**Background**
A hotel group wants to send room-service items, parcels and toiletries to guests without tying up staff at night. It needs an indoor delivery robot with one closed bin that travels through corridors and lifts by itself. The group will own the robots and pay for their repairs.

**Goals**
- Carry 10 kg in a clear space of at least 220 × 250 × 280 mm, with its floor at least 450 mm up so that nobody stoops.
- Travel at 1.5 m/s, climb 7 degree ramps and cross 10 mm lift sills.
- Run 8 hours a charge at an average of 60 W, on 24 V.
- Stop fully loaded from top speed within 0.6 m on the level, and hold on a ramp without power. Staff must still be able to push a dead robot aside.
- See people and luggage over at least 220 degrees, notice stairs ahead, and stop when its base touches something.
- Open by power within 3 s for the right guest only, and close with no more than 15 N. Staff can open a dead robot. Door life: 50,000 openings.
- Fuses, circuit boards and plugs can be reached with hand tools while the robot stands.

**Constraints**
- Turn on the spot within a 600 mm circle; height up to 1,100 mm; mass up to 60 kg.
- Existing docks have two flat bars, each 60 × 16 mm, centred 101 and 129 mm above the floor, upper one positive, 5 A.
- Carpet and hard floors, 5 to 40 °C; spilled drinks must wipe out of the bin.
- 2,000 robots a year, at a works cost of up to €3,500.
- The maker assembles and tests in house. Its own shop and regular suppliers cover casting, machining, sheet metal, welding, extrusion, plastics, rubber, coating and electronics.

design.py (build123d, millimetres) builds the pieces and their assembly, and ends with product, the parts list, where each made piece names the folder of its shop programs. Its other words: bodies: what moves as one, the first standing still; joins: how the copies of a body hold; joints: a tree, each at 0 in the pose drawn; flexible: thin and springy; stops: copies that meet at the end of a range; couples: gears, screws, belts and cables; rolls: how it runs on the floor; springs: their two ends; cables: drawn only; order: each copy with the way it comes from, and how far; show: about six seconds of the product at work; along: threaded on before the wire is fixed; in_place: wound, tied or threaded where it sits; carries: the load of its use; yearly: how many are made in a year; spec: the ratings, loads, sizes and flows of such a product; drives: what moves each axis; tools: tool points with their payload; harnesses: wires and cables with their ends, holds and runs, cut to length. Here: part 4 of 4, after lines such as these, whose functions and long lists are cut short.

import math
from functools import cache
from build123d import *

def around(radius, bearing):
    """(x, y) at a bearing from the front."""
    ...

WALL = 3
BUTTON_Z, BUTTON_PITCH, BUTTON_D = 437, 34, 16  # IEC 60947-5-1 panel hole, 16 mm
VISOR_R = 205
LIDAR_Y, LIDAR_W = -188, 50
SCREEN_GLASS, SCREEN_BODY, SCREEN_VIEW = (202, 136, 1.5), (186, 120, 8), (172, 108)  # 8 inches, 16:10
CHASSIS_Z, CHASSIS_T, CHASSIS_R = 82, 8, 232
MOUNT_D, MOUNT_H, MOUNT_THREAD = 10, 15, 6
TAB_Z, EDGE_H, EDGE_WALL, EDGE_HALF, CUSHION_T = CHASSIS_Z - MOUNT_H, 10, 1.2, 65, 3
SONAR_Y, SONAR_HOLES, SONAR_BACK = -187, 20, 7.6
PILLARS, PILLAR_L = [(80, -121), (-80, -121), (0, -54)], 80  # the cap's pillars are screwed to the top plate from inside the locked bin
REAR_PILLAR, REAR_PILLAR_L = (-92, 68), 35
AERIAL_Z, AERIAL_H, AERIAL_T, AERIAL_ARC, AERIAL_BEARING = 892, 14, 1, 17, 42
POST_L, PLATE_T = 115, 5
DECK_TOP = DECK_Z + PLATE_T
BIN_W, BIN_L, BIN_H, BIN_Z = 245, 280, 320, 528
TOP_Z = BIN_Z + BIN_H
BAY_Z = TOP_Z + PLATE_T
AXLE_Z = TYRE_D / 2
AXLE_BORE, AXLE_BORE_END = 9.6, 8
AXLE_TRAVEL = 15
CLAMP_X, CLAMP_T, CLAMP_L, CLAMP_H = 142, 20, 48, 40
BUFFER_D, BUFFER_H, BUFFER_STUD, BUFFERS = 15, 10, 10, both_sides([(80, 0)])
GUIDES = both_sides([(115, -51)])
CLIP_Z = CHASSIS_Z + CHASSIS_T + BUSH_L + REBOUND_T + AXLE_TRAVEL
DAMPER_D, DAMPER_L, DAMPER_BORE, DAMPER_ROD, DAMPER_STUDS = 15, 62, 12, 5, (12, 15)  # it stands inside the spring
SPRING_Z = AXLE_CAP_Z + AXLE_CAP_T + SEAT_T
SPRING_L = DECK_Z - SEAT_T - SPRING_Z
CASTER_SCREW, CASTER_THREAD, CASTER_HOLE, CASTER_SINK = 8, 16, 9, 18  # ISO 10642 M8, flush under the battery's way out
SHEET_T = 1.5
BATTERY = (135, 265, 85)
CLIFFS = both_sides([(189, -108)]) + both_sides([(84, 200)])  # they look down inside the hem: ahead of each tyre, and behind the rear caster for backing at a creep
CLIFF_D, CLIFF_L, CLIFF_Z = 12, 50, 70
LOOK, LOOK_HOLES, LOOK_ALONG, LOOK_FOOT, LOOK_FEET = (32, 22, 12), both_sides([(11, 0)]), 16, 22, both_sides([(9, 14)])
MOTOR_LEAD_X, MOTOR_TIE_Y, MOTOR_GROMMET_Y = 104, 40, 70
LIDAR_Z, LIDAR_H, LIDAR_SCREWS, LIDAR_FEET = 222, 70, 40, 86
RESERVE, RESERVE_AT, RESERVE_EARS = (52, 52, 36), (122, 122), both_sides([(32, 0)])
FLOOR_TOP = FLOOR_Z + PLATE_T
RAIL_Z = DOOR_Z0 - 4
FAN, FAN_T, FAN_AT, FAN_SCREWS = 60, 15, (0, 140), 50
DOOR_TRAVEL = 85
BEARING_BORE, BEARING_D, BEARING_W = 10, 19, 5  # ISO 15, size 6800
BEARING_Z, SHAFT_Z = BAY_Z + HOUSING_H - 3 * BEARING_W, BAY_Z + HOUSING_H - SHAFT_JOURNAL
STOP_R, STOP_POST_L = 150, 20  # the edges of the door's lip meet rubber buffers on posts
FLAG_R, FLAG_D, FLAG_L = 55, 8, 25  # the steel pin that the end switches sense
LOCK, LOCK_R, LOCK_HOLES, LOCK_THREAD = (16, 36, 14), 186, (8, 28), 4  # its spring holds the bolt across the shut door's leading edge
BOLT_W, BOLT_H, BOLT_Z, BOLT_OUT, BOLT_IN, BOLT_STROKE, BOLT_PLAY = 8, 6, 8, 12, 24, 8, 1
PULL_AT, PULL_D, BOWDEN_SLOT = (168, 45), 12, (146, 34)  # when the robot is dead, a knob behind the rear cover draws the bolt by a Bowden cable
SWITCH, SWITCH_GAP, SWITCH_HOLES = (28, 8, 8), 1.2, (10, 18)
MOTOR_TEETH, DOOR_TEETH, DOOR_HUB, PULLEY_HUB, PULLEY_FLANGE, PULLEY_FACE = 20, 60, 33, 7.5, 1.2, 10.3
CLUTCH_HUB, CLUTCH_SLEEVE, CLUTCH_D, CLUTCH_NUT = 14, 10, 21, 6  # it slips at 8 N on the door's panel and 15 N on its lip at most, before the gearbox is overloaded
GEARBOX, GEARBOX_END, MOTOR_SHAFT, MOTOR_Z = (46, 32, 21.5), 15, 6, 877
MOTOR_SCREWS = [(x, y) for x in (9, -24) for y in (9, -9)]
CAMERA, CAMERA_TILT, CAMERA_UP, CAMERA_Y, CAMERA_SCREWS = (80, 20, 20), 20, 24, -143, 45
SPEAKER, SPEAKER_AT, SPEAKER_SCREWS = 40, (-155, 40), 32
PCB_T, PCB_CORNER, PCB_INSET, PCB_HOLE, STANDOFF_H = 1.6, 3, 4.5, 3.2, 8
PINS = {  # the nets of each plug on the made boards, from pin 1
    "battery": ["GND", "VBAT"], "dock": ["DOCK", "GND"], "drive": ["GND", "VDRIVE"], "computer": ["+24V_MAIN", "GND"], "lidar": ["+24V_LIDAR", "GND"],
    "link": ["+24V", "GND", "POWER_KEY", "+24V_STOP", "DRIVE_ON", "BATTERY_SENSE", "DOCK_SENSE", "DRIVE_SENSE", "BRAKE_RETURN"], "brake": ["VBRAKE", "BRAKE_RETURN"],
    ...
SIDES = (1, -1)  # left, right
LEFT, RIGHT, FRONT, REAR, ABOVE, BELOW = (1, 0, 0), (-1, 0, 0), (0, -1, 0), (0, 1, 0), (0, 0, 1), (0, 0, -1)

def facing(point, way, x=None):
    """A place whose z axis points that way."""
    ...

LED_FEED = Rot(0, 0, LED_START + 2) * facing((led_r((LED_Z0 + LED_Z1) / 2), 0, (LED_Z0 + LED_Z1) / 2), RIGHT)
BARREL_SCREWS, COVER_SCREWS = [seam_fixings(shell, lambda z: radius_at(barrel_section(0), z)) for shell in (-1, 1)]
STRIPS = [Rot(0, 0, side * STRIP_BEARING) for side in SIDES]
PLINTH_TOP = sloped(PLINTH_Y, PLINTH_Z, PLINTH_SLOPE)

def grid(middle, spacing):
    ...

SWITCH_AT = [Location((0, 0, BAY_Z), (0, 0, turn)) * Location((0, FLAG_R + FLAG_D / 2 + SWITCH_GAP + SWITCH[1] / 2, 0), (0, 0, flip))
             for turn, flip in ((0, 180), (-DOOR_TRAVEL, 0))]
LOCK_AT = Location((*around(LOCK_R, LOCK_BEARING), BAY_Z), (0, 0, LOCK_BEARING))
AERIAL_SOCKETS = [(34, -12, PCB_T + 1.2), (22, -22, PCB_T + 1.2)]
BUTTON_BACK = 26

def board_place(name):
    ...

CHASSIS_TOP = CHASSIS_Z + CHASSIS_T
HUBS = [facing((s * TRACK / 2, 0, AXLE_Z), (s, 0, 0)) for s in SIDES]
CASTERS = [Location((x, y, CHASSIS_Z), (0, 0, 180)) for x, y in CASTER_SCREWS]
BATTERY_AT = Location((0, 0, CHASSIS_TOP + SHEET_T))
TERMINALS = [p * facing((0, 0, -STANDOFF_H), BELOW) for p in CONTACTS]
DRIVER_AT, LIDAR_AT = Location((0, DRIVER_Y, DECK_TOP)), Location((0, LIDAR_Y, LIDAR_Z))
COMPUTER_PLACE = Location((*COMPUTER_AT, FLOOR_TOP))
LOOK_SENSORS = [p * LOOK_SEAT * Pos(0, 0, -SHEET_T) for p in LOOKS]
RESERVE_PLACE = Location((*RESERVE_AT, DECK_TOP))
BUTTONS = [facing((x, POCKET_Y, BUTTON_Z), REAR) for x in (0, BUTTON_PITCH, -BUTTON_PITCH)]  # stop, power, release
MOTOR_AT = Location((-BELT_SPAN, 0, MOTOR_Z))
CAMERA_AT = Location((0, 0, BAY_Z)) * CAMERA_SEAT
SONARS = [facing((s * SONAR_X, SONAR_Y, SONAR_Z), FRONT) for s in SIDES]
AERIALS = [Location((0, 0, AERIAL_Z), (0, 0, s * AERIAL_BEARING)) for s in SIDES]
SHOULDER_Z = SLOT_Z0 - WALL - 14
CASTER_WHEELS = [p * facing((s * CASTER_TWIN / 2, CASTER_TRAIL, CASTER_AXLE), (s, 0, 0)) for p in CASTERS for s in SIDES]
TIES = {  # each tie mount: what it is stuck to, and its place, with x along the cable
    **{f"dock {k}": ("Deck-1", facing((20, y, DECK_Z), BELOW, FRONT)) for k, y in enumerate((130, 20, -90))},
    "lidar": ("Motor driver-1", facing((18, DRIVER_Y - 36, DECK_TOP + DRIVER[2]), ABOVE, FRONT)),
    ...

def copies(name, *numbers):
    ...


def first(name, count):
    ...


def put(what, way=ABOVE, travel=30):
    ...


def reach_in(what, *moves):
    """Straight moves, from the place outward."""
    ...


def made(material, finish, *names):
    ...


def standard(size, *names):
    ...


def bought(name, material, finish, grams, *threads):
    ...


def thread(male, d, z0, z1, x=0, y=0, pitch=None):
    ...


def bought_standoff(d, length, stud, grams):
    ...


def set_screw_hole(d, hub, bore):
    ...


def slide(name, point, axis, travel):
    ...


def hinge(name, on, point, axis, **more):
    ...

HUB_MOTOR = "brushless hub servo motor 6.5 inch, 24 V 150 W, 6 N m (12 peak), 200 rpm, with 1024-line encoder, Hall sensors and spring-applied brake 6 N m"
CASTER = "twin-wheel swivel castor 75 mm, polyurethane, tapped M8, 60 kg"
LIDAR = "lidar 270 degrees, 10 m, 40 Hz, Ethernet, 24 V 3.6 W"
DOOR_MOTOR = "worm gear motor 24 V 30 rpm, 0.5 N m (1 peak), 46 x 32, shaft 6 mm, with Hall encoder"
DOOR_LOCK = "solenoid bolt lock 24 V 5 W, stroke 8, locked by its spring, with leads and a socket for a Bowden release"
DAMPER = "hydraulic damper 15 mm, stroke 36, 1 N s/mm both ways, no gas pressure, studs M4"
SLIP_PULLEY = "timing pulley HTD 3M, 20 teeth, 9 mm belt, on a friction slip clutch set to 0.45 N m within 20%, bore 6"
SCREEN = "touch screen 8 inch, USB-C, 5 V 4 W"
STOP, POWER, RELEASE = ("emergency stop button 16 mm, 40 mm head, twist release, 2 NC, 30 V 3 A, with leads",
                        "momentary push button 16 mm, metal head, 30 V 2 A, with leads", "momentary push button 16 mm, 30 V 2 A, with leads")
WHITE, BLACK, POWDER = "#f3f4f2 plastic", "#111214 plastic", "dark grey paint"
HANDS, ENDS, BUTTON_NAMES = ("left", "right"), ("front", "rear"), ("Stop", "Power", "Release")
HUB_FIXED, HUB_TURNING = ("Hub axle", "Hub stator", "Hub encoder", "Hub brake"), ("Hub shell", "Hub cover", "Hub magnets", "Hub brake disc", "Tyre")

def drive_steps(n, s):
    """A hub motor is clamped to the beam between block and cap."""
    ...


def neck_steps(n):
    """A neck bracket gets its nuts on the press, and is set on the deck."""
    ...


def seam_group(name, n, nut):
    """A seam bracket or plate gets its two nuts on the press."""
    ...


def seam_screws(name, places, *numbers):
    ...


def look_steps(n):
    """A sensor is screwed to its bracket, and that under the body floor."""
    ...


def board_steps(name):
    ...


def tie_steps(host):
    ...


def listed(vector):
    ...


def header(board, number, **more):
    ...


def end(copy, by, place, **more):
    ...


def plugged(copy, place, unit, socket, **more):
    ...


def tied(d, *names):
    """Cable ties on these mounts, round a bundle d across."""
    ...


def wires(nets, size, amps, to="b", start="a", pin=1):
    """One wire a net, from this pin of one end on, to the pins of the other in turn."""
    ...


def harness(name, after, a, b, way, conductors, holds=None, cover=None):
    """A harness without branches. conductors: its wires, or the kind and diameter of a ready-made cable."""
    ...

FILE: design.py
def motor_harness(n, hand, s):
    """The hub motor's lead leaves its axle in a slack loop, which follows the beam and hangs from the deck, clear of the chassis plate's edge."""
    hold = f"motor {s}"
    return {"name": f"{hand.capitalize()} motor", "after": "Chassis screw-1",
            "ends": {"a": end(f"Hub axle-{n}", "lead", HUBS[n - 1] * facing((0, 0, -AXLE_BORE_END), BELOW), pitch=0.6),
                     **{plug: plugged("Motor driver-1", DRIVER_AT, "driver", f"{hand} {plug}") for plug in ("phases", "encoder")}, "brake": header("power", 6 + n)},
            "holds": {**tied(6.6, hold), "fork": {"at": [s * 92, 42, 282], "along": [-s * 0.4, -1, 0]}},
            "runs": [{"via": ["a", 218, [s * 126, 0, AXLE_Z], [s * 93, -6, 103], [s * 83, -10, 140], [s * 95, 4, 181], hold,
                              140, [s * MOTOR_LEAD_X, MOTOR_GROMMET_Y, 208], [s * 102, 80, 250], "fork"], "cover": "sleeve"},
                     ["fork", 105, [s * 66, -14, 282], "phases"], ["fork", 85, "encoder"], ["fork", 80, [s * 76, 30, 268], [s * 60, 44, 250], "brake"]],
            "wires": wires(["PHASE_U", "PHASE_V", "PHASE_W"], "AWG18 silicone", 6.3, "phases")
            + wires(["+5V", "ENCODER_A", "ENCODER_B", "HALL_U", "HALL_V", "HALL_W", "GND"], "AWG28 silicone", 0.1, "encoder", pin=4)
            + wires(PINS["brake"], "AWG28 silicone", 0.29, "brake", pin=11)}


def hem_ends(n):
    """The two cliff sensors and the safety edge at the front (1) or the rear (2)."""
    sensors = {hand: end(f"Cliff sensor-{k}", "lead", facing((*CLIFFS[k - 1], CLIFF_Z + CLIFF_L), ABOVE)) for hand, k in zip(HANDS, (2 * n - 1, 2 * n))}
    return {**sensors, "bumper": end(f"Bumper switch-{n}", "lead", EDGE_LEADS[n - 1])}


def cliff_wires(plug):
    return [wire for k, to in enumerate((*HANDS, "bumper")) for wire in wires(PINS[plug][3 * k:3 * k + 3], "AWG26", 0.02, to, pin=3 * k + 1)]


INTERFACE_AT = board_place("interface")
EDGE_LEADS = [facing((*around(CHASSIS_R + 2, bearing), CHASSIS_TOP), ABOVE) for bearing in (1 - EDGE_HALF, 179 + EDGE_HALF)]  # at their right ends
BOWDEN = [((LOCK_AT * Pos(0, LOCK[1], BOLT_Z)).position, LOCK_AT.y_axis.direction), ((110, 70, BAY_Z + BOLT_Z), (1, -1, 0)),
          ((*BOWDEN_SLOT, TOP_Z + PLATE_T / 2), (1, -1, -1.4)), ((154, 26, TOP_Z - 30), BELOW), ((*PULL_AT, RAIL_Z + WALL + 13), BELOW)]
ETHERNET, USB = ("slim Cat6 cable", 3.8), ("USB cable", 3.4)

# Rails
#   VBAT        battery, 25.6 V, 30 A at most; charged at 5 A from the contacts through a 7.5 A fuse and two diodes (Battery, Dock)
#   VDRIVE      VBAT through a 20 A fuse and the relay; 12.5 A, 25 A for seconds (Drive supply). It is precharged through 10 ohm before the relay closes;
#               the controller measures it, and does not start again if it stays up after a stop
#   VBRAKE      VBAT through 1.5 A, a diode and 2.2 ohm, 24 V at the brakes; 0.58 A (Left motor, Right motor). The controller lifts them only while
#               +24V_STOP is there; the release button lifts them as long as it is held, also when the robot is stopped or off
#   VRESERVE    reserve battery, 27 V (Reserve). While +24V is off, a relay's resting contact and a diode join it to VBRAKE: with the battery flat,
#               tripped or out, or a fuse blown, the release button still lifts the brakes for two hours in all
#   +24V_MAIN   VBAT through a 5 A fuse, the main switch and a 60 W converter, 24 V from 20 to 29.2 V; 2.3 A at most, 0.6 A of it to the computer (Computer supply).
#               The power button closes the main switch; the controller holds it, and lets go when the battery is down to 24 V
#   +24V_LIDAR  +24V_MAIN through 0.5 A; 0.15 A (Lidar supply)
#   +24V        +24V_MAIN through 2 A; 1.5 A to the control, door and interface boards, light ring, fan, cliff sensors and lock (Link, Trunk, Interface supply)
#   +24V_STOP   +24V through the stop button; 0.55 A to the relay's coil, the precharge and brake switches and the door's bridge. The button stops the door
#               and drops the brakes at once; its second contact starts the motor driver's quick stop at 2.3 m/s2 (Driver CAN), in which the motors
#               make up what the brakes lack on a slope, and the relay, which a capacitor holds for a second, then cuts the drives
#   VBRIDGE     +24V_STOP through a diode on the door board, so that the bridge's capacitor can't feed the brake switch; 0.5 A at most (Door motor)
#   +5V, +3V3   made on the control board and on the door board, 0.2 A each; camera and screen take 5 V by USB
# Drivers and inputs
#   hub motors with their encoders and Hall sensors: motor driver (Left motor, Right motor), which terminates the bus from the control board (Driver CAN)
#   door motor and its encoder, end switches and lock, sonars: door board (Door motor, End switches, Sonars)
#   stop, power and release buttons, fan, light ring, brakes, cliff sensors, safety edges: control board (Buttons, Fan, Light ring, Link, Front sensors,
#   Rear sensors, Look ahead)
#   lidar, depth camera, control board: computer (Lidar data, Camera, Serial)
#   screen, speaker, aerials: interface board (Screen, Speaker, Left aerial, Right aerial)
HARNESSES = [
    harness("Battery", "Battery stop screw-1", header("power", 1), end("Battery-1", "lead", BATTERY_AT * facing((-24, BATTERY[1] / 2, 45), REAR), pitch=5),
            [265, [-18, 158, 280], [-4, 187, 215], [-16, 192, 160]], wires(PINS["battery"], "AWG12 silicone", 15)),
    harness("Reserve", "Reserve screw-1", header("power", 9), end("Reserve battery-1", "lead", RESERVE_PLACE * facing((-RESERVE[0] / 2, 12, 30), RIGHT)),
            [80, [62, 133, 252]], wires(PINS["reserve"], "AWG24", 0.58)),
    {"name": "Dock", "after": "Chassis screw-1",  # its slack lets the front skirt float, and come forward for the terminal screws
     "ends": {"a": header("power", 2, keyed="red housing"),
              "plus": end("Terminal screw-1", "ring M3", facing(TERMINALS[0].position, ABOVE, REAR)),
              "minus": end("Terminal screw-2", "ring M3", facing(TERMINALS[1].position, (-0.5, 0, 1), REAR))},
     "holds": {**tied(4.6, "dock 0", "dock 1", "dock 2"), "fork": {"at": [-16, -200, 165], "along": [0.5, -0.8, -0.2]}},
     "runs": [["a", 175, [20, 158, 262], [8, 182, 215], [12, 168, 192], "dock 0", 111, "dock 1", 111, "dock 2", 200, [30, -150, 186], [20, -160, 150], [-25, -165, 145], "fork"],
              ["fork", 45, "plus"], ["fork", 70, "minus"]],
     "wires": wires(["DOCK"], "AWG18 silicone", 5, "plus") + wires(["GND"], "AWG18 silicone", 5, "minus", pin=2)},
    harness("Drive supply", "Board screw-1", header("power", 3), plugged("Motor driver-1", DRIVER_AT, "driver", "supply", keyed="black housing"),
            [110, [-33, 46, 285]], wires(PINS["drive"], "AWG12 silicone", 12.5)),
    *[motor_harness(n, hand, s) for n, (hand, s) in enumerate(zip(HANDS, SIDES), 1)],
    harness("Lidar supply", "Lidar bracket screw-1", header("power", 5), end("Lidar-1", "lead", LIDAR_AT * facing((16, LIDAR_W / 2, 12), REAR)),
            [130, [14, 25, 256], "lidar", 118, [22, -115, 240]], wires(PINS["lidar"], "AWG26", 0.15), tied(3, "lidar"), "sleeve"),
    harness("Lidar data", "Floor screw-1", plugged("Computer-1", COMPUTER_PLACE, "computer", "lidar"), end("Lidar-1", "lead", LIDAR_AT * facing((4, LIDAR_W / 2, 12), REAR)),
            [215, [6, -90, 356], [2, -112, 327], [2, -114, 270]], ETHERNET),
    harness("Computer supply", "Floor screw-1", header("power", 4), plugged("Computer-1", COMPUTER_PLACE, "computer", "supply"),
            [125, [34, 42, 296], "computer supply", 115, [86, -40, 312], [96, -54, 330]], wires(PINS["computer"], "AWG20", 0.6), tied(3.5, "computer supply"), "twisted"),
    harness("Link", "Floor screw-1", header("power", 6), header("control", 1),
            [170, [52, 88, 296], "link", 230, [-70, -32, 300], [-88, -52, 320], [-88, -54, 345], [-88, -36, 374]], wires(PINS["link"], "AWG22", 1.5), tied(6.6, "link"), "braid"),
    harness("Driver CAN", "Floor screw-1", header("control", 2), plugged("Motor driver-1", DRIVER_AT, "driver", "can"),
            [235, [-98, 86, 372], [-89, 103, 327], [-70, 70, 304], [-56, 30, 290]], wires(PINS["can"], "AWG24", 0.02), cover="twisted"),
    harness("Light ring", "Floor screw-1", header("control", 5), end("LED strip-1", "lead", LED_FEED),
            [170, [-85, 86, 368], [-80, 108, 327], [-78, 140, 305], "post", 110, [-45, 178, 224]], wires(PINS["ring"], "AWG24", 0.25),
            {"post": {"tie": "Post-9", "at": [-75, 163.3, 270], "along": list(BELOW)}}),
    harness("Serial", "Floor screw-1", header("control", 4), plugged("Computer-1", COMPUTER_PLACE, "computer", "serial", keyed="blue housing"),
            [140, [-50, 78, 384], [-22, 114, 368]], wires(PINS["serial"], "AWG26", 0.02), cover="twisted"),
    harness("Fan", "Floor screw-1", header("control", 7), end("Fan-1", "lead", facing((FAN_AT[0] - FAN / 2, FAN_AT[1] - 15, FLOOR_TOP + 5), RIGHT)),
            [100, [-66, 86, 364], [-54, 116, 340]], wires(PINS["fan"], "AWG24", 0.07)),
    {"name": "Buttons", "after": "Barrel screw-4",  # with a loop that lets the rear cover be drawn back and turned aside
     "ends": {"a": header("control", 6), **{name: end(f"{name} button-1", "lead", p * facing((0, 0, -BUTTON_BACK), BELOW)) for name, p in zip(BUTTON_NAMES, BUTTONS)}},
     "holds": {**tied(5.6, "buttons"), "fork": {"at": [-35, 100, BUTTON_Z], "along": [1, 0.4, 0]}},
     "runs": [{"via": ["a", 65, "buttons", 320, [-105, 55, 450], [-60, -20, 450], [-30, -10, 430], [-70, 60, 425], "fork"], "cover": "braid"}, ["fork", 80, "Stop"], ["fork", 105, "Power"], ["fork", 67, "Release"]],
     "wires": wires(PINS["buttons"][:4], "AWG24", 0.55, "Stop") + wires(PINS["buttons"][4:6], "AWG24", 0.02, "Power", pin=5)
     + wires(PINS["buttons"][6:], "AWG24", 0.58, "Release", pin=7)},
    {"name": "Front sensors", "after": "Floor screw-1", "ends": {"a": header("control", 8, keyed="red housing"), **hem_ends(1)},
     "holds": {"post": {"tie": "Post-10", "at": [-62, -86.6, 275], "along": list(BELOW)}, **tied(4.8, "front 1"), **tied(2.4, "front 2", "front 3"), **tied(3, "front 4")},
     "runs": [{"via": ["a", 180, [-62, -30, 374], [-80, -56, 345], [-80, -57, 318], "post", 155, [-34, -100, 235], [-31, -105, 205], [-48, -118, 190], "front 1"], "cover": "braid"},
              ["front 1", 115, [-78, -168, 192], [-100, -160, 196], "front 4"], ["front 4", 110, [-184, -114, 175], "right"], ["front 4", 148, [-200, -112, 170], "bumper"],
              ["front 1", 125, [-45, -198, 198], "front 2", 145, [62, -185, 198], [85, -160, 198], "front 3", 125, [182, -112, 178], "left"]],
     "wires": cliff_wires("front sensors")},
    {"name": "Rear sensors", "after": "Floor screw-1", "ends": {"a": header("control", 9), **hem_ends(2)},
     "holds": {**tied(4.8, "rear 1"), **tied(2.4, "rear 2"), **tied(2, "rear 3")},
     "runs": [{"via": ["a", 335, [-64, 60, 384], [-80, 97, 355], [-83, 98, 322], [-104, 114, 225], [-100, 116, 196], [-80, 122, 188], "rear 1"], "cover": "braid"},
              ["rear 1", 120, [-80, 192, 180], "right"], ["rear 1", 145, [-50, 208, 198], "rear 2", 135, [76, 206, 182], "left"],
              ["rear 1", 105, [-84, 164, 192], [-104, 158, 196], "rear 3", 148, [-200, 112, 170], "bumper"]],
     "wires": cliff_wires("rear sensors")},
    {"name": "Look ahead", "after": "Sensor bracket screw-3",
     "ends": {"a": header("control", 10), **{hand: end(f"Look-ahead sensor-{n}", "lead", LOOK_SENSORS[n - 1] * facing((-s * LOOK[0] / 2, 6, -LOOK[2] / 2), (-s, 0, 0)))
                                             for n, (hand, s) in enumerate(zip(HANDS, SIDES), 1)}},
     "holds": tied(3.2, "look"),
     "runs": [["a", 195, [-40, -60, 362], [-7, -108, 340], [-8, -104, 314], "look"], ["look", 115, [-50, -62, 316], [-76, -84, 316], "right"], ["look", 150, [20, -56, 316], [72, -82, 316], "left"]],
     "wires": cliff_wires("look ahead")},
    {"name": "Trunk", "after": "Upright screw-5",
     "ends": {"a": header("control", 3), "b": header("door", 1), "computer": plugged("Computer-1", COMPUTER_PLACE, "computer", "head"),
              "interface": plugged("Interface board-1", INTERFACE_AT, "interface", "lan")},
     "holds": {**tied(7, "trunk 0", "trunk 1", "trunk 2", "trunk 3"), **tied(ETHERNET[1], "head")},
     "runs": [["a", 155, [-135, -15, 385], [-160, -66, 392], "trunk 0"], ["computer", 115, "head", 150, [-150, -102, 365], "trunk 0"],
              {"via": ["trunk 0", 126, "trunk 1", 126, "trunk 2", 126, "trunk 3"], "cover": "braid"},
              ["trunk 3", 140, [-163, -76, 850], [-145, -74, 898], "b"], ["trunk 3", 185, [-162, -96, 850], [-135, -111, 878], "interface"]],
     "wires": wires(PINS["trunk"], "AWG22", 0.9), "cables": [{"kind": ETHERNET[0], "d": ETHERNET[1], "from": "computer", "to": "interface"}]},
    harness("Camera", "Camera bracket screw-1", plugged("Computer-1", COMPUTER_PLACE, "computer", "usb"), plugged("Depth camera-1", CAMERA_AT, "camera", "usb"),
            [75, "camera 0", 245, [80, -155, 390], "camera 1", 121, "camera 2", 121, "camera 3", 100, [85, -161, 848]], USB,
            tied(USB[1], *[f"camera {k}" for k in range(4)])),
    harness("Door motor", "Board screw-13", header("door", 2), plugged("Door motor-1", MOTOR_AT, "door motor", "lead"),
            [110, [-132, -28, 906]], wires(PINS["door motor"], "AWG24", 0.5)),
    {"name": "End switches", "after": "Board screw-13",
     "ends": {"a": header("door", 3), **{name: end(f"End switch-{n}", "lead", SWITCH_AT[n - 1] * facing((SWITCH[0] - 4, 0, SWITCH[2] / 2), LEFT))
                                         for n, name in enumerate(("shut", "open"), 1)},
              "lock": end("Door lock-1", "lead", LOCK_AT * facing((0, LOCK[1], 4), REAR))},
     "holds": {**tied(3.6, "switches"), **tied(3, "lock 1"), **tied(2, "lock 2")},
     "runs": [["a", 78, [-58, -54, 888], "switches"], ["switches", 130, [-34, -10, 856], [-46, 50, 856], "shut"], ["switches", 75, [4, -34, 858], "lock 1"],
              ["lock 1", 50, [60, -38, 857], "open"], ["lock 1", 140, [84, -30, 856], "lock 2", 60, "lock"]],
     "wires": wires(PINS["switches"][:3], "AWG26", 0.02, "shut") + wires(PINS["switches"][3:6], "AWG26", 0.02, "open", pin=4)
     + wires(PINS["switches"][6:], "AWG26", 0.21, "lock", pin=7)},
    {"name": "Sonars", "after": "Camera bracket screw-1",
     "ends": {"a": header("door", 4), **{hand: end(f"Sonar-{n}", "lead", SONARS[n - 1] * facing((0, 0, -SONAR_BACK), BELOW)) for n, hand in enumerate(HANDS, 1)}},
     "holds": tied(3.6, "sonars"),
     "runs": [["a", 147, [-64, -118, 898], [-55, -158, 868], "sonars"], ["sonars", 72, [-44, -156, 782], "right"], ["sonars", 140, [-20, -152, 768], [22, -156, 776], "left"]],
     "wires": wires(PINS["sonars"][:4], "AWG26", 0.02, "right") + wires(PINS["sonars"][4:], "AWG26", 0.02, "left", pin=5)},
    harness("Interface supply", "Board screw-13", header("door", 5), plugged("Interface board-1", INTERFACE_AT, "interface", "supply"),
            [75, [-32, -78, 896]], wires(PINS["interface"], "AWG22", 0.4), cover="twisted"),
    harness("Speaker", "Board screw-13", end("Speaker-1", "lead", facing((SPEAKER_AT[0] - 11, SPEAKER_AT[1], BAY_Z + 13), RIGHT)),
            plugged("Interface board-1", INTERFACE_AT, "interface", "speaker"),
            [90, [-182, 10, 860], "speaker", 215, [-130, -60, 856], [-50, -64, 856], [-32, -62, 876], [-10, -66, 890]],
            wires(["SPEAKER_P", "SPEAKER_N"], "AWG26", 0.5), tied(2, "speaker"), "twisted"),
    harness("Screen", "Skirt screw-1", plugged("Interface board-1", INTERFACE_AT, "interface", "screen"),
            end("Screen-1", "lead", Location(PLINTH_TOP) * facing((-35, -10, -SCREEN_BODY[2]), BELOW)), [270, [56, -96, 915], [25, -146, 908], [-28, -132, 898]], USB),  # with slack to lift the cap
    *[harness(f"{hand.capitalize()} aerial", "Camera bracket screw-1", end("Interface board-1", "U.FL", INTERFACE_AT * facing(socket, ABOVE), exit=list(FRONT)),
              end(f"Aerial-{n}", "lead", AERIALS[n - 1] * facing((0, WALL + AERIAL_T - VISOR_R, 0), REAR)), points, ("coax", 1.13),
              {"tape": {"by": "tape", "on": "Camera bracket-1", "at": [s * 86, -135, BAY_Z + SHEET_T + 0.6], "along": [s, 0, 0]}})
      for n, (hand, s, socket, points) in enumerate(zip(HANDS, SIDES, AERIAL_SOCKETS, (
          [55, [60, -131, 862], "tape", 75, [112, -130, 875]], [140, [25, -133, 860], [-55, -133, 856], "tape", 75, [-112, -130, 875]])), 1)],
]

product = {
    "name": "Hotel delivery robot",
    "yearly": 2000,
    "pieces": {
        **made("ABS", WHITE, "Barrel", "Rear cover", "Front skirt", "Rear skirt", "Shoulder cover", "Slot ceiling"),
        **made("PC-ABS", BLACK, "Cap", "Visor", "Door", "Service panel"),
        **made("TPE", BLACK, "Side strip"),
        **made("PC", "#6fdccb plastic", "Light ring"),
        **made("acrylic", "#1b1e1b plastic", "Window"),
        **made("ABS", "light grey plastic", "Bin liner"),
        **made("PC-ABS V0", BLACK, "Contact block"),
        **made("acetal (POM)", "white plastic", "Spring seat", "Lower rail"),
        **made("mild steel S235", POWDER, "Chassis plate", "Deck", "Finger guard"),
        **made("mild steel S235", "zinc steel", "Axle block", "Axle cap", "Neck bracket"),
        **made("galvanised steel DX51D", "zinc steel", "Battery tray", "Battery strap", "Battery stop", "Lidar bracket", "Motor bracket", "Camera bracket",
               "Seam bracket", "Seam plate", "Sensor bracket"),
        **made("free-cutting steel 11SMnPb30", "zinc steel", "Post"),
        **made("stainless steel 303", "stainless steel", "Door shaft"),
        **made("hardened shaft steel", "steel", "Guide rod"),
        **made("aluminium 5052-H32", "aluminium", "Body floor", "Top plate", "Shelf", "Door carrier"),
        **made("aluminium 6063-T6", "aluminium", "Upright"),
        **made("aluminium 6061-T6", "aluminium", "Bearing housing", "Axle beam"),
        **made("brass C360", "nickel", "Contact"),
        **made("spring steel", "blackened steel", "Spring"),
        **made("foam", "black foam", "Battery pad", "Screen gasket"),
        **made("FR4", "green", "Power board", "Control board", "Door board"),
        "Hub axle": bought(HUB_MOTOR, "steel", "steel", 110),
        "Hub stator": bought(HUB_MOTOR, "steel", "copper", 1330),
        "Hub encoder": bought(HUB_MOTOR, "FR4", "green", 15),
        "Hub brake": bought(HUB_MOTOR, "steel", "steel", 470),
        "Hub brake disc": bought(HUB_MOTOR, "steel", "steel", 58),
        "Hub magnets": bought(HUB_MOTOR, "steel", "nickel", 200),
        "Hub shell": bought(HUB_MOTOR, "aluminium", "black paint", 680),
        "Hub cover": bought(HUB_MOTOR, "aluminium", "black paint", 165),
        "Hub bearing": bought(HUB_MOTOR, "steel", "steel", 30),
        "Tyre": bought(HUB_MOTOR, "rubber", "black rubber", 450),
        "Caster stem": bought(CASTER, "steel", "zinc steel", 70, thread(False, CASTER_SCREW, 0, -CASTER_THREAD, pitch=1.25)),
        "Caster body": bought(CASTER, "zinc alloy", "grey paint", 190),
        "Caster wheel": bought(CASTER, "polyurethane", "grey plastic", 72),
        "Damper": bought(DAMPER, "steel", "blackened steel", 50, thread(True, 4, 0, -DAMPER_STUDS[0])),
        "Damper rod": bought(DAMPER, "steel", "chrome", 16, thread(True, 4, 0, DAMPER_STUDS[1])),
        "Ball bush": bought("linear ball bush 16 x 28 x 37, flanged, 774 N", "bearing steel", "ground steel", 120),
        "Circlip": bought("shaft circlip DIN 471 16 x 1, groove 15.2 x 1.1", "spring steel", "blackened steel", 0.756),
        "Rebound washer": bought("rubber washer 16.5 x 28 x 5", "rubber", "black rubber", 2.4),
        "Skirt mount": bought("rubber buffer mount 10 x 15 M4, stud and tapped hole", "rubber", "black rubber", 4,
                              thread(True, 4, 0, MOUNT_THREAD), thread(False, 4, -MOUNT_H, MOUNT_THREAD - MOUNT_H)),
        "Bumper switch": bought("self-adhesive miniature safety edge 8 x 10, switch travel 1, over-travel 5, 8k2 end resistor, 30 V 0.1 A, with lead", "TPE", "black rubber", 30),
        "Bumper cushion": bought("self-adhesive sponge rubber strip 5 x 3", "rubber", "black rubber", 12),
        "Look-ahead sensor": bought("time-of-flight distance sensor 32 x 22 x 12, 1 m, 1 ms, NPN, 24 V 0.5 W, with lead", "ABS", "black plastic", 15,
                                    *[thread(False, 3, 0, -6, x, y) for x, y in LOOK_HOLES]),
        "Cliff sensor": bought("photoelectric sensor M12, background suppression at 100 mm, NPN, 24 V 0.5 W, with lead", "brass", "nickel", 22,
                               thread(True, CLIFF_D, 0, CLIFF_L - 8, pitch=1)),
        **{name: bought("panel nut M12 x 1", "brass", "nickel", 4, thread(False, 12, 0, 4, pitch=1)) for name in ("Cliff sensor nut", "Lock pull nut")},
        **{name: bought("rubber buffer 15 x 10, one stud M4 x 10", "rubber", "black rubber", 5, thread(True, 4, 0, -BUFFER_STUD)) for name in ("Bump stop", "Door buffer")},
        "Battery": bought("LiFePO4 battery pack 25.6 V 20 Ah, with protection board, thermistor and lead", "ABS", "#1f66c2 plastic", 5000),
        "Reserve battery": bought("primary lithium battery pack 27 V 1.5 Ah, nine CR123A cells, 1.5 A fuse, with ears and lead", "ABS", "black plastic", 175),
        "Motor driver": bought("dual hub servo driver 24 V, 2 x 15 A, CANopen, with quick-stop input", "aluminium", "black paint", 430),
        "Computer": bought("fanless navigation computer 24 V 15 W", "aluminium", "dark grey paint", 950),
        "Interface board": bought("Android interface board with Wi-Fi and 4G, 24 V 5 W", "FR4", "#1c4f8a plastic", 85),
        "Fan": bought("fan 60 x 15, 24 V 1.5 W, with leads", "PBT", "black plastic", 32),
        "Lidar": bought(LIDAR, "aluminium", "#141a3a paint", 95, *[thread(False, 3, 0, 6, x, y) for x, y in grid((0, 0), (LIDAR_SCREWS, LIDAR_SCREWS))]),
        "Lidar head": bought(LIDAR, "PC", "#16386e plastic", 35),
        "LED strip": {**bought("addressable COB LED strip 10 mm, self-adhesive, 24 V 6 W, with leads", "silicone", "white plastic", 35), "flexible": True},
        "Screen": bought(SCREEN, "PC", BLACK, 260),
        "Display": bought(SCREEN, "PC", "#3d4f78 plastic", 40),
        "Depth camera": bought("depth camera, USB-C, 5 V 2 W", "aluminium", "black paint", 55, *[thread(False, 3, 0, 6, s * CAMERA_SCREWS / 2) for s in SIDES]),
        "Sonar": bought("ultrasonic range sensor, two 16 mm transducers, 5 V 0.1 W, with lead", "FR4", "#2a2b2d plastic", 9),
        "Speaker": bought("speaker 40 x 40, 8 ohm 2 W, with leads", "steel", "black paint", 30),
        "Aerial": bought("self-adhesive foil aerial for Wi-Fi and 4G, with U.FL lead", "PET", "black plastic", 2),
        "Stop button": bought(STOP, "brass", "chrome", 22, thread(True, BUTTON_D, 0, -14, pitch=1)),
        "Stop button head": bought(STOP, "PC", "#d0221c plastic", 12),
        "Power button": bought(POWER, "brass", "chrome", 18, thread(True, BUTTON_D, 0, -14, pitch=1)),
        "Power button head": bought(POWER, "aluminium", "chrome", 3),
        "Release button": bought(RELEASE, "brass", "chrome", 18, thread(True, BUTTON_D, 0, -14, pitch=1)),
        "Release button head": bought(RELEASE, "PC", "#c01438 plastic", 1.5),
        "Button nut": bought("panel nut M16 x 1", "brass", "nickel", 3, thread(False, BUTTON_D, 0, 3, pitch=1)),
        "Door motor": bought(DOOR_MOTOR, "zinc alloy", "zinc alloy", 165, *[thread(False, 3, 0, -6, x, y) for x, y in MOTOR_SCREWS]),
        "Door motor shaft": bought(DOOR_MOTOR, "steel", "steel", 9),
        "Motor pulley": bought(SLIP_PULLEY, "aluminium 6061", "aluminium", 6),
        "Slip clutch": bought(SLIP_PULLEY, "steel", "blackened steel", 24, set_screw_hole(3, CLUTCH_HUB, MOTOR_SHAFT)),
        "Door lock": bought(DOOR_LOCK, "steel", "zinc steel", 32, *[thread(False, 3, 0, LOCK_THREAD, 0, back) for back in LOCK_HOLES]),
        "Lock bolt": bought(DOOR_LOCK, "steel", "nickel", 14),
        "Lock pull": bought("Bowden release cable 3 mm, 350 long, with pull knob and M12 x 1 panel sleeve", "brass", "nickel", 24, thread(True, PULL_D, 0, -10, pitch=1)),
        "Door pulley": bought("timing pulley HTD 3M, 60 teeth, 9 mm belt, bore 10", "aluminium 6061", "aluminium", 98, set_screw_hole(5, DOOR_HUB, BEARING_BORE)),
        "Belt": {**bought("timing belt round-tooth 3 mm, 9 wide, endless, 300 long, 100 teeth", "rubber", "black rubber", 5.9), "flexible": True},
        "End switch": bought("inductive proximity sensor 8 x 8, range 2.5 mm, NPN, 24 V 0.2 W, with lead", "PBT", "#e8801a plastic", 6),
        "Flag pin": bought("round standoff M4 x 25, 8 across, steel", "steel", "zinc steel", 7.5, thread(False, 4, 0, FLAG_L)),
        "Buffer post": bought("hexagon standoff M4 x 20, female-female, steel", "steel", "zinc steel", 5, thread(False, 4, 0, STOP_POST_L)),
        "Bearing spacer": bought("spacer sleeve 10 x 12 x 5, steel", "steel", "steel", 1.3),
        "Shaft washer": bought("large washer ISO 7093 M4", "steel", "zinc steel", 0.8),
        "Cap washer": bought("large washer ISO 7093 M6", "steel", "zinc steel", 2.8),
        "Sill seal": bought("self-adhesive pile strip 9 x 6.35", "felt", "black felt", 3),
        "Sealing washer": bought("bonded sealing washer M4, stainless with nitrile lip", "stainless steel", "stainless steel", 0.3),
        "Grommet": bought("rubber grommet, hole 32, bore 26, panel 5", "rubber", "black rubber", 4.5),
        "Tie mount": bought("self-adhesive cable tie mount 19 x 19", "PA6", "white plastic", 0.8),
        "Board standoff": bought_standoff(3, STANDOFF_H, 5, 1.7),
        "Shoulder standoff": bought_standoff(4, SHOULDER_Z - DECK_TOP, 6, 10),
        "Terminal post": bought_standoff(3, STANDOFF_H, 5, 1.7),
        "Pillar": bought("hexagon standoff M6 x 80, female-female, steel", "steel", "zinc steel", 40, thread(False, 6, 0, PILLAR_L)),
        "Rear pillar": bought_standoff(4, REAR_PILLAR_L, 6, 12),
        **standard("ISO10511 M4", "Damper nut"),
        **standard("ISO7040 M5", "Rail nut"),
        **standard("BEARING 6800", "Bearing outer ring", "Bearing inner ring"),
        **standard("INSERT M4x8", "Shoulder insert", "Cap insert"),
        **standard("CLINCH M4", "Bin nut", "Cover nut", "Seam nut"),
        **standard("CLINCH M5", "Shelf nut"),
        **standard("CLINCH M6", "Neck nut"),
        # Machine screws and set screws that go into metal come with a locking patch, which their names leave out
        **standard("ISO4762 M6x65", "Axle cap screw"),
        **standard("ISO4762 M4x12", "Bush screw"),
        **standard("ISO10642 M8x20", "Caster screw"),
        **standard("ISO7380 M6x12", "Deck screw", "Neck screw", "Pillar screw"),
        **standard("ISO7380 M6x16", "Chassis screw", "Floor screw", "Cap screw", "Rod screw"),
        **standard("ISO7380 M5x8", "Strap screw", "Battery stop screw"),
        **standard("ISO7380 M5x16", "Upright screw"),
        **standard("ISO7380 M5x30", "Shelf screw", "Rail screw"),
        **standard("ISO7380 M4x6", "Guard screw", "Lidar bracket screw", "Motor bracket screw", "Camera bracket screw", "Sensor bracket screw"),
        **standard("ISO7380 M4x8", "Reserve screw", "Driver screw", "Computer screw", "Housing screw", "Shaft screw", "Skirt screw"),
        **standard("ISO7380 M4x10", "Shoulder screw", "Bin screw", "Flag screw", "Buffer post screw", "Rear pillar screw"),
        "Slot screw": {"bought": "ISO7380 M4x10", "finish": "blackened steel"},
        **standard("ISO7380 M4x20", "Fan screw"),
        **standard("ISO10642 M4x10", "Barrel screw", "Cover screw"),
        **standard("ISO7045 M3x5", "Terminal screw"),
        **standard("ISO7045 M3x6", "Board screw", "Lidar screw", "Motor screw", "Speaker screw", "Camera screw", "Sensor screw"),
        **standard("ISO7045 M3x8", "Lock screw"),
        **standard("ISO7045 M3x10", "Contact screw"),
        **standard("ISO7045 M3x12", "Switch screw"),
        **standard("ISO10642 M3x8", "Carrier screw"),
        **standard("ISO4026 M3x4", "Motor set screw"),
        **standard("ISO4026 M5x10", "Door set screw"),
        **standard("TAPPING 2.9x9.5", "Sonar screw"),
        **standard("TAPPING 4.2x13", "Door screw", "Visor screw", "Block screw"),
        **standard("TAPPING 4.2x16", "Ceiling screw", "Ring screw"),
    },
    "bodies": {
        "frame": ["Chassis plate-1"],
        "axle": ["Axle beam-1", *first("Axle cap screw", 4),
                 *[copy for part in (*HUB_FIXED, "Guide rod", "Rod screw", "Circlip", "Axle block", "Axle cap", "Spring seat", "Damper") for copy in first(part, 2)]],
        **{f"{hand} wheel": [f"{part}-{n}" for part in HUB_TURNING] + copies("Hub bearing", 2 * n - 1, 2 * n) for n, hand in enumerate(HANDS, 1)},
        **{f"{which} caster": copies("Caster body", n) for n, which in enumerate(ENDS, 1)},
        **{f"caster wheel {n}": copies("Caster wheel", n) for n in range(1, 5)},
        "door": ["Door-1", "Door carrier-1", "Door shaft-1", "Bearing spacer-1", "Shaft washer-1", "Shaft screw-1", "Flag pin-1", "Flag screw-1",
                 "Door pulley-1", "Door set screw-1", *first("Bearing inner ring", 2), *first("Door screw", 3), *first("Carrier screw", 3)],
        "door motor": ["Door motor shaft-1", "Motor pulley-1", "Slip clutch-1", "Motor set screw-1"],
        "bolt": ["Lock bolt-1"],
    },
    "joins": [
        *[[rod, "Axle beam-1", "press"] for rod in first("Guide rod", 2)],
        *[[f"Circlip-{n}", f"Guide rod-{n}", "snap"] for n in (1, 2)],
        *[[ring, "Bearing housing-1", "glue"] for ring in first("Bearing outer ring", 2)],
        *[[nut, "Shelf-1", "press"] for nut in first("Bin nut", 4) + first("Shelf nut", 4)],
        *[[nut, f"Neck bracket-{n}", "press"] for n in (1, 2) for nut in copies("Neck nut", 2 * n - 1, 2 * n, 2 * n + 3, 2 * n + 4) + copies("Cover nut", n)],
        *[[insert, "Shoulder cover-1", "press"] for insert in first("Shoulder insert", 4)],  # knurled and melted in
        ["Cap insert-1", "Cap-1", "press"],
        *[[f"Seam nut-{n}", host, "press"] for n, host in enumerate(2 * (first("Seam bracket", 2) + first("Seam plate", 2)), 1)],
        *[[strip, shell, "press"] for strip in first("Side strip", 2) for shell in ("Barrel-1", "Rear cover-1")],
        ["Service panel-1", "Rear cover-1", "glue"], *[[edge, "Chassis plate-1", "glue"] for edge in first("Bumper switch", 2)],
        *[[aerial, "Visor-1", "glue"] for aerial in first("Aerial", 2)],
        ["Battery pad-1", "Battery stop-1", "glue"], ["Battery pad-2", "Battery tray-1", "glue"], ["Bumper cushion-1", "Deck-1", "glue"],
        *[[f"Tie mount-{n}", host, "glue"] for n, (host, _) in enumerate(TIES.values(), 1)],
        ["LED strip-1", "Light ring-1", "glue"], ["Window-1", "Visor-1", "glue"], ["Sill seal-1", "Bin liner-1", "glue"],
        ["Screen gasket-1", "Cap-1", "glue"], ["Screen-1", "Screen gasket-1", "glue"],
    ],
    "joints": [
        slide("axle", (*GUIDES[0], CLIP_Z), ABOVE, [-AXLE_TRAVEL, AXLE_TRAVEL]),
        *[hinge(f"{hand} wheel", "axle", p.position, LEFT) for hand, p in zip(HANDS, HUBS)],
        *[hinge(f"{which} caster", "frame", p.position, ABOVE) for which, p in zip(ENDS, CASTERS)],
        *[hinge(f"caster wheel {n + 1}", f"{ENDS[n // 2]} caster", p.position, LEFT) for n, p in enumerate(CASTER_WHEELS)],
        hinge("door", "frame", (0, 0, BEARING_Z + 1.5 * BEARING_W), BELOW, range=[0, DOOR_TRAVEL], after={"bolt": BOLT_STROKE}),
        slide("bolt", (LOCK_AT * Pos(0, 0, BOLT_Z)).position, LOCK_AT.y_axis.direction, [0, BOLT_STROKE]),
        hinge("door motor", "frame", MOTOR_AT.position, BELOW),
    ],
    "stops": [
        {"joint": "axle", "at": AXLE_TRAVEL, "between": ["Axle beam-1", "Bump stop-1"]},
        {"joint": "axle", "at": -AXLE_TRAVEL, "between": ["Circlip-1", "Rebound washer-1"]},
        *[{"joint": "bolt", "at": way, "between": ["Lock bolt-1", "Door lock-1"]} for way in (0, BOLT_STROKE)],
        {"joint": "door", "at": 0, "between": ["Door-1", "Door buffer-1"]},
        {"joint": "door", "at": DOOR_TRAVEL, "between": ["Door-1", "Door buffer-2"]},
    ],
    "couples": [{"follows": "door motor", "drive": "door", "between": ["Motor pulley-1", "Door pulley-1"], "belt": "Belt-1", "ratio": DOOR_TEETH / MOTOR_TEETH}],
    "springs": [{"copy": f"Spring-{n}", "from": ["frame", [s * CLAMP_X, 0, SPRING_Z + SPRING_L]], "to": ["axle", [s * CLAMP_X, 0, SPRING_Z]]}
                for n, s in enumerate(SIDES, 1)],
    "drives": [
        *[{"joint": f"{hand} wheel", "by": [f"Hub stator-{n}", f"Hub magnets-{n}"], "rated": 6, "peak": 12, "speed": 1012, "brake": True} for n, hand in enumerate(HANDS, 1)],  # 1.5 m/s
        {"joint": "door", "by": ["Door motor-1", "Door motor shaft-1"], "rated": 1, "peak": 1.6, "speed": 48},  # the clutch limits both
        {"joint": "bolt", "by": ["Door lock-1", "Lock bolt-1"], "rated": 1, "peak": 1, "speed": 80},
    ],
    "rolls": {"along": list(FRONT), "wheels": [["left wheel", "Tyre-1"], ["right wheel", "Tyre-2"], *[[f"caster wheel {n}", f"Caster wheel-{n}"] for n in range(1, 5)]]},
    "tools": [{"on": "Bin liner-1", "at": [0, 0, BIN_Z], "payload_kg": 10}],
    "carries": [{"on": ["Bin liner-1"], "newtons": 100}],
    "spec": {"size": [500, 500, 970], "grams": 47000, "volts": 24, "watts": 60, "run_hours": 8},
    "harnesses": HARNESSES,
    "cables": [{"d": 3, "finish": "black plastic", "through": [["frame", listed(point), listed(Vector(way).normalized())] for point, way in BOWDEN]}],  # the lock's release
    "order": [
        {"put": ["Chassis plate-1"]},
        *[put([f"Caster stem-{n}", f"Caster body-{n}", *copies("Caster wheel", 2 * n - 1, 2 * n)], BELOW, 40) for n in (1, 2)],
        put(first("Caster screw", 2)), put(first("Bump stop", 2), BELOW), put(first("Skirt mount", 8), BELOW), put("Bumper switch-1", FRONT), put("Bumper switch-2", REAR),
        put(first("Cliff sensor", 4)), put(first("Cliff sensor nut", 4), ABOVE, 40), put(copies("Cliff sensor nut", 5, 6, 7, 8), BELOW),
        {"group": "axle", "steps": [{"put": ["Axle beam-1"]}, put(first("Guide rod", 2)), put(first("Rod screw", 2), BELOW), *drive_steps(1, 1), *drive_steps(2, -1)]},
        put("@axle", BELOW, 240), put(first("Ball bush", 2), ABOVE, 150), put(first("Bush screw", 8), ABOVE, 150),  # the rods line the bushes up
        put(first("Rebound washer", 2), ABOVE, 120), put(first("Circlip", 2), ABOVE, 100),
        {"group": "tray", "steps": [{"put": ["Battery tray-1"]}, put("Battery pad-2", REAR)]}, put("@tray", ABOVE, 160), put(first("Battery strap", 2), ABOVE, 160),
        put(first("Strap screw", 4), ABOVE, 100), put(first("Spring", 2), ABOVE, 130), put(copies("Spring seat", 3, 4)),

        {"group": "deck", "steps": [
            {"put": ["Deck-1"]}, put("Bumper cushion-1"), put(first("Grommet", 5)), *tie_steps("Deck-1"),
            put(copies("Ball bush", 3, 4), ABOVE, 40), put(copies("Bush screw", *range(9, 17))),
            put(first("Post", 6), BELOW), put(first("Deck screw", 6)),
            put(copies("Post", 7, 8, 9, 10)), put(copies("Deck screw", 7, 8, 9, 10), BELOW),
            *neck_steps(1), *neck_steps(2), put(first("Neck screw", 4), BELOW),
            put("Motor driver-1", ABOVE, 130), put(first("Driver screw", 4)), *tie_steps("Motor driver-1"), *board_steps("power"),
            put("Reserve battery-1", ABOVE, 130), put(first("Reserve screw", 2)),
            {"group": "lidar", "steps": [{"put": ["Lidar bracket-1"]}, put(["Lidar-1", "Lidar head-1"]), put(first("Lidar screw", 4), BELOW)]},
            put("@lidar"), put(first("Lidar bracket screw", 4)),
            {"group": "ring", "steps": [{"put": ["Light ring-1"]}, put("LED strip-1", BELOW)]},
            put("@ring", ABOVE, 130), put(first("Ring screw", 6), BELOW),
            {"group": "shoulder", "steps": [{"put": ["Shoulder cover-1"]}, put(first("Shoulder insert", 4), BELOW), put(first("Shoulder standoff", 4), BELOW)]},
            put("@shoulder", ABOVE, 130), put(first("Shoulder screw", 4), BELOW), put(first("Slot screw", 2), FRONT)]},
        put("@deck", ABOVE, 130), put(first("Chassis screw", 6), BELOW), put(first("Damper nut", 2), ABOVE, 130),
        {"group": "stop", "steps": [{"put": ["Battery stop-1"]}, put("Battery pad-1", FRONT)]},
        put("Battery-1", REAR, 380), put("@stop", REAR, 120), put(first("Battery stop screw", 2)),
        {"group": "floor", "steps": [
            {"group": "rack", "steps": [  # the shelf's flanges space the uprights and keep them from turning
                {"put": ["Shelf-1"]}, put(first("Bin nut", 4), BELOW),
                *[step for n, s in enumerate(SIDES, 1) for pair in [(2 * n - 1, 2 * n)] for step in (
                    put(copies("Shelf nut", *pair), (-s, 0, 0), 40), put(copies("Upright", *pair), (s, 0, 0), 40), seam_group("Seam bracket", n, n),
                    put(f"@seam bracket {n}", (s, 0, 0), 40), put(copies("Shelf screw", *pair), (s, 0, 0), 90))],
                put(first("Rail screw", 2), RIGHT, 40), put("Lower rail-1", LEFT), put(first("Rail nut", 2), LEFT, 50),
                put("Lock pull-1", ABOVE, 50), put("Lock pull nut-1", BELOW, 40)]},
            {"put": ["Body floor-1"]}, put(copies("Grommet", 6, 7, 8, 9)), *board_steps("control"), *tie_steps("Body floor-1"),
            put("Computer-1", ABOVE, 60), put(first("Computer screw", 4), ABOVE, 60), put("Fan-1"), put(first("Fan screw", 4)),
            put("@rack", ABOVE, 60), put(first("Upright screw", 4), BELOW),
            *look_steps(1), *look_steps(2), put("Slot ceiling-1", BELOW), put(first("Ceiling screw", 4)), *tie_steps("Upright-3"), *tie_steps("Upright-4")]},
        put("@floor", ABOVE, 60), *[reach_in(copies("Floor screw", *pair), (0, 0, 30), (0, y, 0)) for pair, y in (((1, 4), -170), ((2, 3), 100))],
        *[reach_in(copies("Neck screw", *pair), (0, 0, 30), (s * 120, 0, 0)) for pair, s in zip(((5, 6), (7, 8)), SIDES)],
        {"group": "bin", "steps": [{"put": ["Bin liner-1"]}, put("Sill seal-1", REAR), *tie_steps("Bin liner-1")]},
        put("@bin", ABOVE, 340), put(first("Sealing washer", 4), ABOVE, 340), put(first("Bin screw", 4), ABOVE, 340),
        {"group": "top", "steps": [
            {"put": ["Top plate-1"]}, *tie_steps("Top plate-1"), put("Finger guard-1"), put(first("Guard screw", 2)),
            put(first("Buffer post", 2)), put(first("Buffer post screw", 2), BELOW), put(first("Door buffer", 2)),
            put(["Door lock-1", "Lock bolt-1"]), put(first("Lock screw", 2), BELOW),
            {"group": "pivot", "steps": [
                {"put": ["Bearing housing-1"]}, put(["Bearing outer ring-1", "Bearing inner ring-1"]), put("Bearing spacer-1"),
                put(["Bearing outer ring-2", "Bearing inner ring-2"]), put("Door shaft-1"), put("Shaft washer-1", BELOW), put("Shaft screw-1", BELOW)]},
            put("@pivot"), put(first("Housing screw", 3), ABOVE, 60), put(first("End switch", 2)), put(first("Switch screw", 4)),
            {"group": "motor", "steps": [{"put": ["Motor bracket-1"]}, put(["Door motor-1", "Door motor shaft-1"], BELOW, 50), put(first("Motor screw", 4)),
                                         put(["Motor pulley-1", "Slip clutch-1"]), put("Motor set screw-1", FRONT)]},
            put("@motor"), put(first("Motor bracket screw", 4)), put("Speaker-1"), put(first("Speaker screw", 4)),
            *board_steps("door"), *board_steps("interface")]},
        put("@top"), put(copies("Upright screw", 5, 6, 7, 8)),
        {"group": "door", "steps": [{"put": ["Door-1"]}, put("Door carrier-1"), put(first("Door screw", 3)), put("Flag pin-1", BELOW), put("Flag screw-1")]},
        put("@door", ABOVE, 300), put(first("Carrier screw", 3)), put("Door pulley-1"), put("Door set screw-1", FRONT),
        {"put": ["Belt-1"], "in_place": "wound"},  # endless: laid over the pulleys with the motor slid in, and tightened by the bracket's slots
        {"group": "visor", "steps": [
            {"group": "camera", "steps": [{"put": ["Camera bracket-1"]}, put("Depth camera-1", CAMERA_AT.z_axis.direction),
                                          put(first("Camera screw", 2), -CAMERA_AT.z_axis.direction)]},
            {"put": ["Visor-1"]}, put("Window-1", FRONT), put(first("Sonar", 2), REAR), put(first("Sonar screw", 4), REAR), put(first("Aerial", 2), REAR),
            put("@camera", REAR, 110), put(first("Visor screw", 2), REAR)]},
        put("@visor", FRONT, 130), put(first("Camera bracket screw", 2)),
        put("Barrel-1", ABOVE, 720), *seam_screws("Barrel screw", BARREL_SCREWS, 1, 2),
        *[step for n, s in enumerate(SIDES, 1) for step in (
            seam_group("Seam plate", n, n + 2), reach_in([f"@seam plate {n}"], (-s * 2, 0, 0), (0, 0, -30), (0, 30, 0), (s * 80, 0, 0)),
            *seam_screws("Barrel screw", BARREL_SCREWS, n + 2))],
        {"group": "cover", "steps": [
            {"put": ["Rear cover-1"]}, put("Service panel-1", FRONT, 200),
            *[step for n, name in enumerate(BUTTON_NAMES, 1)
              for step in (put([f"{name} button-1", f"{name} button head-1"], REAR, 60), put(f"Button nut-{n}", FRONT))]]},
        put("@cover", REAR, 240), *seam_screws("Cover screw", COVER_SCREWS, 1, 2, 3, 4),
        *[put(f"Side strip-{n}", -p.y_axis.direction) for n, p in enumerate(STRIPS, 1)],
        {"group": "front skirt", "steps": [
            {"group": "contacts", "steps": [{"put": ["Contact block-1"]}, put(first("Contact", 2), FRONT), put(first("Contact screw", 4), REAR),
                                            put(first("Terminal post", 2), REAR), put(first("Terminal screw", 2), REAR)]},
            {"put": ["Front skirt-1"]}, put("@contacts", REAR, 60), put(first("Block screw", 4), REAR)]},
        put("@front skirt", FRONT, 260), put("Rear skirt-1", REAR, 260), put(first("Skirt screw", 8), BELOW, 70),
        {"group": "cap", "steps": [{"put": ["Cap-1"]}, put("Cap insert-1", BELOW), put("Rear pillar-1", BELOW), put(first("Pillar", 3), BELOW),
                                   put(first("Cap washer", 3), ABOVE, 50), put(first("Cap screw", 3), ABOVE, 50),
                                   put("Screen gasket-1", PLINTH_TOP.z_dir), put(["Screen-1", "Display-1"])]},
        put("@cap", ABOVE, 100),
        reach_in([*first("Pillar screw", 3), "Rear pillar screw-1"], (0, 0, -60), (0, 400, 0)),  # through the open door
    ],
    "show": [
        {"light": True, "seconds": 0.5},
        {"move": {"roll": 100, "front caster": 180, "rear caster": 180}, "seconds": 0.5},
        {"move": {"roll": 300, "axle": 8}, "seconds": 0.5},
        {"move": {"roll": 500, "axle": 0}, "seconds": 0.5},
        {"move": {"bolt": BOLT_STROKE}, "seconds": 0.2},
        {"move": {"door": DOOR_TRAVEL}, "seconds": 2},
        {"move": {"door": 0}, "seconds": 2},
        {"move": {"bolt": 0}, "seconds": 0.2},
        {"move": {"roll": 400, "front caster": 0, "rear caster": 0}, "seconds": 0.4},
        {"move": {"roll": 0}, "seconds": 0.8},
    ],
}
